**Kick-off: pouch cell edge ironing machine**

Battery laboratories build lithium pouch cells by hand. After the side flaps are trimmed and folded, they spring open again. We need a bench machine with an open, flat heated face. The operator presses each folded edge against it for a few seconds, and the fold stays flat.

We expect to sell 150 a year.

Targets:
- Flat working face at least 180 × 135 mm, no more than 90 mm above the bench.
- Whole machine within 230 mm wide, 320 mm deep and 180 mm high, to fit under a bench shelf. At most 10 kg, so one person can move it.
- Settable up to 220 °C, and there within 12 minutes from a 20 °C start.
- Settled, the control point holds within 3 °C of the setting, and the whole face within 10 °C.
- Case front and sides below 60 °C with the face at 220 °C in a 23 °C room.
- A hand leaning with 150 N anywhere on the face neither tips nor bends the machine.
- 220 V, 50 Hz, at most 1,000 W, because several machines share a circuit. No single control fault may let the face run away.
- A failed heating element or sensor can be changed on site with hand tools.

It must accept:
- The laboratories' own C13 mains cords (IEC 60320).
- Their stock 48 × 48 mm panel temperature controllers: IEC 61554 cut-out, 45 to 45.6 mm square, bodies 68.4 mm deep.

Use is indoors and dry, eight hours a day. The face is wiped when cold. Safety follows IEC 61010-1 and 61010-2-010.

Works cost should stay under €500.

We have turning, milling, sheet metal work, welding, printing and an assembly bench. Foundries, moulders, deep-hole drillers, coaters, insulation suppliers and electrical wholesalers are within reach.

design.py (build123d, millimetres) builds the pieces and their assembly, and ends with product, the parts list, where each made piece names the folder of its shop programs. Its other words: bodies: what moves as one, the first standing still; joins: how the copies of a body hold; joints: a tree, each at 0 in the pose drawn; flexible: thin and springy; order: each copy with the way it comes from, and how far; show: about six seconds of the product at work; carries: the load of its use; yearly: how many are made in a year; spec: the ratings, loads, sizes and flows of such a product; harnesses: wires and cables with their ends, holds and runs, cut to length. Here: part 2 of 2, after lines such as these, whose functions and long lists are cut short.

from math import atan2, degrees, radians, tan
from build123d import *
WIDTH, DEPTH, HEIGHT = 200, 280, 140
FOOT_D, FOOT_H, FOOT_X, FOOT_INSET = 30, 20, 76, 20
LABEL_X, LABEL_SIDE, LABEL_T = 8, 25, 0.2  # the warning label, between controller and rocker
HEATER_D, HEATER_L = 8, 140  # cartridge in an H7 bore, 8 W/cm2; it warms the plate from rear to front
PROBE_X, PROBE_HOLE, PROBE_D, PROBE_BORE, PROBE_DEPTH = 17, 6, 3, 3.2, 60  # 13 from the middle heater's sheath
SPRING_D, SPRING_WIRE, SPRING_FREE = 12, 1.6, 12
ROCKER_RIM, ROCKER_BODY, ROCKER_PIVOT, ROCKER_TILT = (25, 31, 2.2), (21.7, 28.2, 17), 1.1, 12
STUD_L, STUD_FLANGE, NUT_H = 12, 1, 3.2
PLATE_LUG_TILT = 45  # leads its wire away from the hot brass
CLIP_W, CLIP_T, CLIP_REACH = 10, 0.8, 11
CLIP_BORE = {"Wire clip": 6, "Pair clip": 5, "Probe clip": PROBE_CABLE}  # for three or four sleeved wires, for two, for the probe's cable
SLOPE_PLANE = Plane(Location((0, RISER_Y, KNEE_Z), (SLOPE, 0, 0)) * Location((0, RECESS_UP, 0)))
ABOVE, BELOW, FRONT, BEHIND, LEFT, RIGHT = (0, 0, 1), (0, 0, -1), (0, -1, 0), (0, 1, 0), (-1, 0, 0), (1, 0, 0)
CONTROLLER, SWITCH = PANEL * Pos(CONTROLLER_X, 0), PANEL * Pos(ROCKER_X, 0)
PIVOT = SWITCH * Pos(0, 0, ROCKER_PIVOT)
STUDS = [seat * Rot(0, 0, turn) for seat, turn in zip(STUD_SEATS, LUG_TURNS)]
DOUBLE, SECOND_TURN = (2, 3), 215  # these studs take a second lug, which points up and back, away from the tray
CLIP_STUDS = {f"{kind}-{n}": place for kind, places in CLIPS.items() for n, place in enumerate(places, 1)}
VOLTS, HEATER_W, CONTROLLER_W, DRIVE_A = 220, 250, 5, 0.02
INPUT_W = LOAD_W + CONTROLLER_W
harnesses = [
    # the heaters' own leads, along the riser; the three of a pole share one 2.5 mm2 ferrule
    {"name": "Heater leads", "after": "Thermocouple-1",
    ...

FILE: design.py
def made(folder, material="steel DC01", finish="#62ad3c paint"):
    return {"folder": folder, "material": material, "finish": finish}


def unit(name, parts):
    """A bought unit: the material, finish and grams of each of its parts."""
    return {part: {"bought": name, "material": material, "finish": finish, "grams": grams} for part, (material, finish, grams) in parts.items()}


def each(name, numbers):
    return [f"{name}-{n}" for n in numbers]


def put(names, way=None, travel=30):
    step = {"put": names.split(", ") if isinstance(names, str) else names}
    return step | {"from": list(way), "travel": travel} if way else step


def group(name, *steps):
    return {"group": name, "steps": list(steps)}


def earth_point(n):
    lugs = [n, len(STUDS) + 1 + DOUBLE.index(n)] if n in DOUBLE else [n]
    return [put(name, STUDS[n - 1].z_axis.direction) for name in (f"Earth base nut-{n}", *each("Earth lug", lugs), f"Earth spring washer-{n}", f"Earth nut-{n}")]


def clipped(*names):
    """Each clip is closed round its wires, set on its stud and nutted."""
    return [put(piece, CLIP_STUDS[name].z_axis.direction) for name in names for piece in (name, f"Clip nut-{list(CLIP_STUDS).index(name) + 1}")]


OUT, IN = SLOPE_PLANE.z_dir, -SLOPE_PLANE.z_dir
TWO, THREE, FOUR = (1, 2), (1, 2, 3), (1, 2, 3, 4)
M4_SPRING = "spring lock washer M4, DIN 127 B, 4.1 x 7.6 x 0.9"
WELD_STUD = {"bought": f"weld stud M4 x {STUD_L}, ISO 13918 PT, steel 4.8, copper plated", "material": "mild steel S235", "finish": "copper plated steel", "grams": 1,
             "threads": [{"male": True, "d": 4, "pitch": 0.7, "from": [0, 0, STUD_FLANGE], "to": [0, 0, STUD_L]}]}

product = {
    "name": "Pouch cell edge ironing machine",
    "yearly": 150,
    "pieces": {
        "Shell": made("shell"), "Left side": made("left_side"), "Right side": made("right_side"), "Tray": made("tray"),
        "Control panel": made("control_panel"), "Bottom cover": made("bottom_cover"), "Rear cover": made("rear_cover"),
        "Hot plate": made("hot_plate", "brass C360", "brass"),
        "Insulating slab": made("slab", "ceramic fibre board", "#4a4860 paint"),
        **unit("panel temperature controller 48 x 48, 68.4 deep, 220 V 5 W, 12 V output for SSR", {
            "Controller": ("ABS V0", "#1f2a38 plastic", 105), "Controller window": ("acrylic", "#66636e plastic", 1),
            "Controller keypad": ("PET", "#2c7480 plastic", 0.5), "Controller digits": ("acrylic", "red, lit", 0.2),
            "Controller terminals": ("zinc steel", "zinc steel", 7), "Controller clamp": ("ABS", "grey plastic", 6)}),
        **unit("two-pole rocker switch with lamp, high rocker, rim 31 x 25, 16 A, 230 V", {
            "Switch housing": ("PA6", "black plastic", 11), "Switch rocker": ("PC", "#a8141c plastic", 4)}),
        **unit(f"warning label, hot surface, ISO 7010 W017, {LABEL_SIDE} mm, self-adhesive polyester", {"Warning label": ("PET", "#f2c216 plastic", 0.1)}),
        **unit("IEC appliance inlet C14, 10 A, with fuse, screwed, 6.3 mm tabs; fuse 5 x 20, F 5 A", {"Mains inlet": ("PA6", "black plastic", 18)}),
        **unit("solid state relay 10 A, 24 to 380 V AC, control 3 to 32 V DC", {
            "Relay": ("PBT-GF30 V0", "white plastic", 75), "Relay base": ("aluminium", "aluminium", 20), "Relay terminals": ("brass", "nickel", 8)}),
        **unit("porcelain terminal block, 2 poles, 4 mm2, 450 V, 24 A", {
            "Terminal block": ("porcelain", "white ceramic", 15), "Terminal block contacts": ("brass", "brass", 7)}),
        **unit("cartridge heater 8 x 140, 220 V 250 W, nickel leads in glass fibre, 400 C", {
            "Heater": ("stainless steel 304", "stainless steel 304", 31), "Heater leads": ("nickel", "white fibre sleeve", 0.6)}),
        **unit("ceramic bimetal disc thermal cut-out, 280 C, opens when hot, hand reset, 10 A", {
            "Thermal cut-out": ("steatite ceramic", "white ceramic", 4), "Cut-out cap": ("stainless steel", "stainless steel", 2),
            "Cut-out tabs": ("nickel-plated steel", "nickel", 0.7)}),
        **unit("flag receptacle 6.3 x 0.8, 0.5 to 1 mm2, nickel-plated steel, in a silicone boot, 250 C", {
            "Flag receptacle": ("nickel-plated steel", "nickel", 0.9), "Receptacle boot": ("silicone", "white rubber", 0.6)}),
        **unit("temperature probe K, plain sheath 3 x 75, glass-fibre cable, 400 C", {
            "Thermocouple": ("stainless steel", "stainless", 5), "Thermocouple lead": ("glass fibre", "white fibre sleeve", 0.05)}),
        "Grommet": {"bought": "silicone grommet for a 14 mm hole, 14 x 10, 1.5 mm panel, 250 C", "material": "silicone", "finish": "black rubber", "grams": 1, "flexible": True},
        "Probe grommet": {"bought": "silicone grommet for a 6 mm hole, 6 x 3.2, 1.5 mm panel, 250 C", "material": "silicone", "finish": "black rubber", "grams": 0.2, "flexible": True},
        **unit("EPDM rubber foot 30 x 20, screw hole M5, 21 kg", {"Foot": ("rubber EPDM", "#1c2238 rubber", 13), "Foot washer": ("zinc steel", "zinc steel", 0.8)}),
        **unit("bare ring terminal DIN 46234, 0.5 to 1 mm2, M4", {"Earth lug": ("copper, tinned", "tin", 0.6)}),
        **unit(f"high-temperature nickel ring terminal 0.5 to 1 mm2, M4, angled {PLATE_LUG_TILT} degrees", {"Plate earth lug": ("nickel", "nickel", 0.6)}),  # tin would melt here
        **{kind: {"bought": f"P-clip {bore} mm, band {CLIP_W} wide, silicone-lined stainless, 250 C, M4", "material": "stainless steel", "finish": "stainless", "grams": 2.8}
           for kind, bore in CLIP_BORE.items()},  # band and lining are drawn as one
        **unit(M4_SPRING, {"Earth spring washer": ("zinc steel", "zinc steel", 0.2)}),
        **unit(M4_SPRING, {"Relay spring washer": ("zinc steel", "zinc steel", 0.2)}),
        **unit(M4_SPRING + ", stainless", {"Plate earth washer": ("stainless spring steel 301", "stainless", 0.2)}),
        **unit(f"compression spring, stainless, wire {SPRING_WIRE}, outside {SPRING_D}, free length {SPRING_FREE}, ground ends, 20 N/mm", {
            "Plate spring": ("stainless spring steel 301", "stainless", 2.3)}),
        "Plate screw": {"bought": "shoulder screw 8 x 25, M6, ISO 7379, stainless A2", "material": "stainless steel 304", "finish": "stainless", "grams": 17,
                        "threads": [{"male": True, "d": 6, "pitch": 1, "from": [0, 0, 0], "to": [0, 0, -11]}]},
        "Earth stud": WELD_STUD, "Clip stud": WELD_STUD,
        **{name: {"bought": standard, "material": "stainless steel 304", "finish": "stainless"} for name, standard in {  # in the hot plate
            "Plate earth screw": "ISO7045 M4x8", "Cut-out screw": "ISO7045 M3x6", "Set screw": "ISO4026 M4x5"}.items()},
        **{name: {"bought": standard} for name, standard in {
            "Panel screw": "ISO7045 M3x6", "Block screw": "ISO7045 M3x10", "Inlet screw": "ISO10642 M3x8",
            "Bottom screw": "ISO7045 M4x6", "Rear screw": "ISO7045 M4x6", "Relay screw": "ISO7045 M4x8",
            "Foot screw": "ISO7045 M5x10", "Earth base nut": "ISO4032 M4", "Earth nut": "ISO4032 M4", "Clip nut": "ISO4032 M4",
            "Panel nut": "CLINCH M3", "Inlet nut": "CLINCH M3", "Block nut": "CLINCH M3",
            "Bottom nut": "CLINCH M4", "Rear nut": "CLINCH M4", "Relay nut": "CLINCH M4", "Foot nut": "CLINCH M5"}.items()},
    },
    "bodies": {"frame": [], "rocker": ["Switch rocker-1"]},
    "joins": [
        *[[piece, "Shell-1", "weld"] for piece in ("Tray-1", "Left side-1", "Right side-1")],  # TIG, ground flush
        *[[stud, sheet, "weld"] for sheet, studs in {  # stud welds
            "Right side-1": each("Earth stud", THREE) + ["Clip stud-5"], "Left side-1": ["Clip stud-6"], "Shell-1": each("Clip stud", FOUR),
            "Bottom cover-1": ["Earth stud-4"], "Rear cover-1": ["Earth stud-5"], "Control panel-1": ["Earth stud-6"]}.items() for stud in studs],
        *[[nut, sheet, "press"] for sheet, nuts in {
            "Tray-1": each("Panel nut", FOUR),
            "Left side-1": each("Bottom nut", (1, 3)) + each("Rear nut", (1, 3)),
            "Right side-1": each("Bottom nut", (2, 4)) + each("Rear nut", (2, 4)),
            "Bottom cover-1": each("Foot nut", FOUR) + each("Relay nut", TWO) + ["Block nut-1"],
            "Rear cover-1": each("Inlet nut", TWO)}.items() for nut in nuts],
        ["Switch housing-1", "Control panel-1", "snap"],
        ["Controller clamp-1", "Controller-1", "snap"],
        ["Warning label-1", "Control panel-1", "glue"],  # self-adhesive
        ["Controller keypad-1", "Controller-1", "glue"], ["Controller window-1", "Controller-1", "glue"],  # self-adhesive fascia, as bought
        *[[flag, "Cut-out tabs-1", "press"] for flag in each("Flag receptacle", TWO)],  # pushed on; their rolled springs grip the tabs
    ],
    "joints": [{"name": "power", "type": "hinge", "on": "frame", "moves": "rocker", "at": list(PIVOT.position), "axis": [1, 0, 0], "range": [0, 2 * ROCKER_TILT]}],
    "harnesses": harnesses,
    "order": [
        group("tray", put("Tray-1"), put(each("Panel nut", FOUR), IN)),
        group("left side", put("Left side-1"), put(each("Bottom nut", (1, 3)), ABOVE), put(each("Rear nut", (1, 3)), FRONT), put("Clip stud-6", RIGHT)),
        group("right side", put("Right side-1"), put(each("Bottom nut", (2, 4)), ABOVE), put(each("Rear nut", (2, 4)), FRONT), put(each("Earth stud", THREE) + ["Clip stud-5"], LEFT)),
        put("Shell-1"), put(each("Clip stud", (1, 3)), BELOW), put(each("Clip stud", (2, 4)), BEHIND),
        put("@tray", IN, 60), put("@left side", LEFT), put("@right side", RIGHT),  # welded, ground, then coated
        put(each("Grommet", THREE) + ["Probe grommet-1"], FRONT),
        group("plate", put("Hot plate-1"), put(each("Set screw", FOUR), BELOW)),  # left loose; they are nipped through the slab once heaters and probe are in
        put("Insulating slab-1", ABOVE), put("@plate", ABOVE, 60), put(each("Plate spring", FOUR), BELOW), put(each("Plate screw", FOUR), BELOW, 50),
        put(each("Heater", THREE) + each("Heater leads", THREE), BEHIND, HEATER_L + 130), put("Thermocouple-1, Thermocouple lead-1", BEHIND, PROBE_DEPTH + 130),
        *clipped("Pair clip-1", "Wire clip-2", "Probe clip-1"),  # while the case's bottom, rear and window are open
        put("Thermal cut-out-1, Cut-out cap-1, Cut-out tabs-1", BELOW, 50), put(each("Cut-out screw", TWO), BELOW, 50),
        *[put(name, BELOW, 50) for name in ("Plate earth lug-1", "Plate earth washer-1", "Plate earth screw-1")],
        put(each("Flag receptacle", TWO) + each("Receptacle boot", TWO), BELOW),
        *clipped("Wire clip-1", "Pair clip-2"),
        group("bottom", put("Bottom cover-1"), put(each("Foot nut", FOUR) + ["Earth stud-4"], ABOVE), put(each("Relay nut", TWO) + ["Block nut-1"], BELOW), *earth_point(4),
              put(each("Foot", FOUR) + each("Foot washer", FOUR), BELOW), put(each("Foot screw", FOUR), BELOW),
              put("Relay-1, Relay base-1, Relay terminals-1", ABOVE), put("Terminal block-1, Terminal block contacts-1", ABOVE),
              put(each("Relay spring washer", TWO), ABOVE), put(each("Relay screw", TWO) + ["Block screw-1"], ABOVE)),
        put("@bottom", BELOW, 40), put(each("Bottom screw", FOUR), BELOW),  # the wires from the plate go on relay and block through the window and the rear
        *earth_point(1), *earth_point(2), *clipped("Wire clip-3"),
        group("panel", put("Control panel-1"), put("Earth stud-6", IN), *earth_point(6), put("Warning label-1", OUT),
              put("Controller-1, Controller window-1, Controller keypad-1, Controller digits-1, Controller terminals-1", OUT, 80),
              put("Controller clamp-1", IN, 80), put("Switch housing-1, Switch rocker-1", OUT, 40)),
        put("@panel", OUT, 100), put(each("Panel screw", FOUR), OUT), *earth_point(3),  # controller and switch are wired from the open rear
        group("rear", put("Rear cover-1"), put(each("Inlet nut", TWO) + ["Earth stud-5"], FRONT),
              put("Mains inlet-1", BEHIND, 40), put(each("Inlet screw", TWO), BEHIND), *earth_point(5)),  # wired behind the case, on the inlet loom's loop
        put("@rear", BEHIND, 40), put(each("Rear screw", FOUR), BEHIND),
    ],
    "show": [{"move": {"power": 2 * ROCKER_TILT}, "seconds": 1.5}, {"move": {"power": 0}, "seconds": 1}, {"light": True, "seconds": 3.5}],
    "carries": [{"on": ["Hot plate-1"], "newtons": 200}],
    "spec": {"volts": VOLTS, "watts": INPUT_W, "hot": {**{heater: 290 for heater in each("Heater", THREE)}, "Hot plate-1": 250}, "size": [WIDTH, DEPTH, FOOT_H + HEIGHT], "grams": 8000,
             "mates": [["Control panel-1", "cutout 48", list(CONTROLLER.position), list(OUT)]]},
}
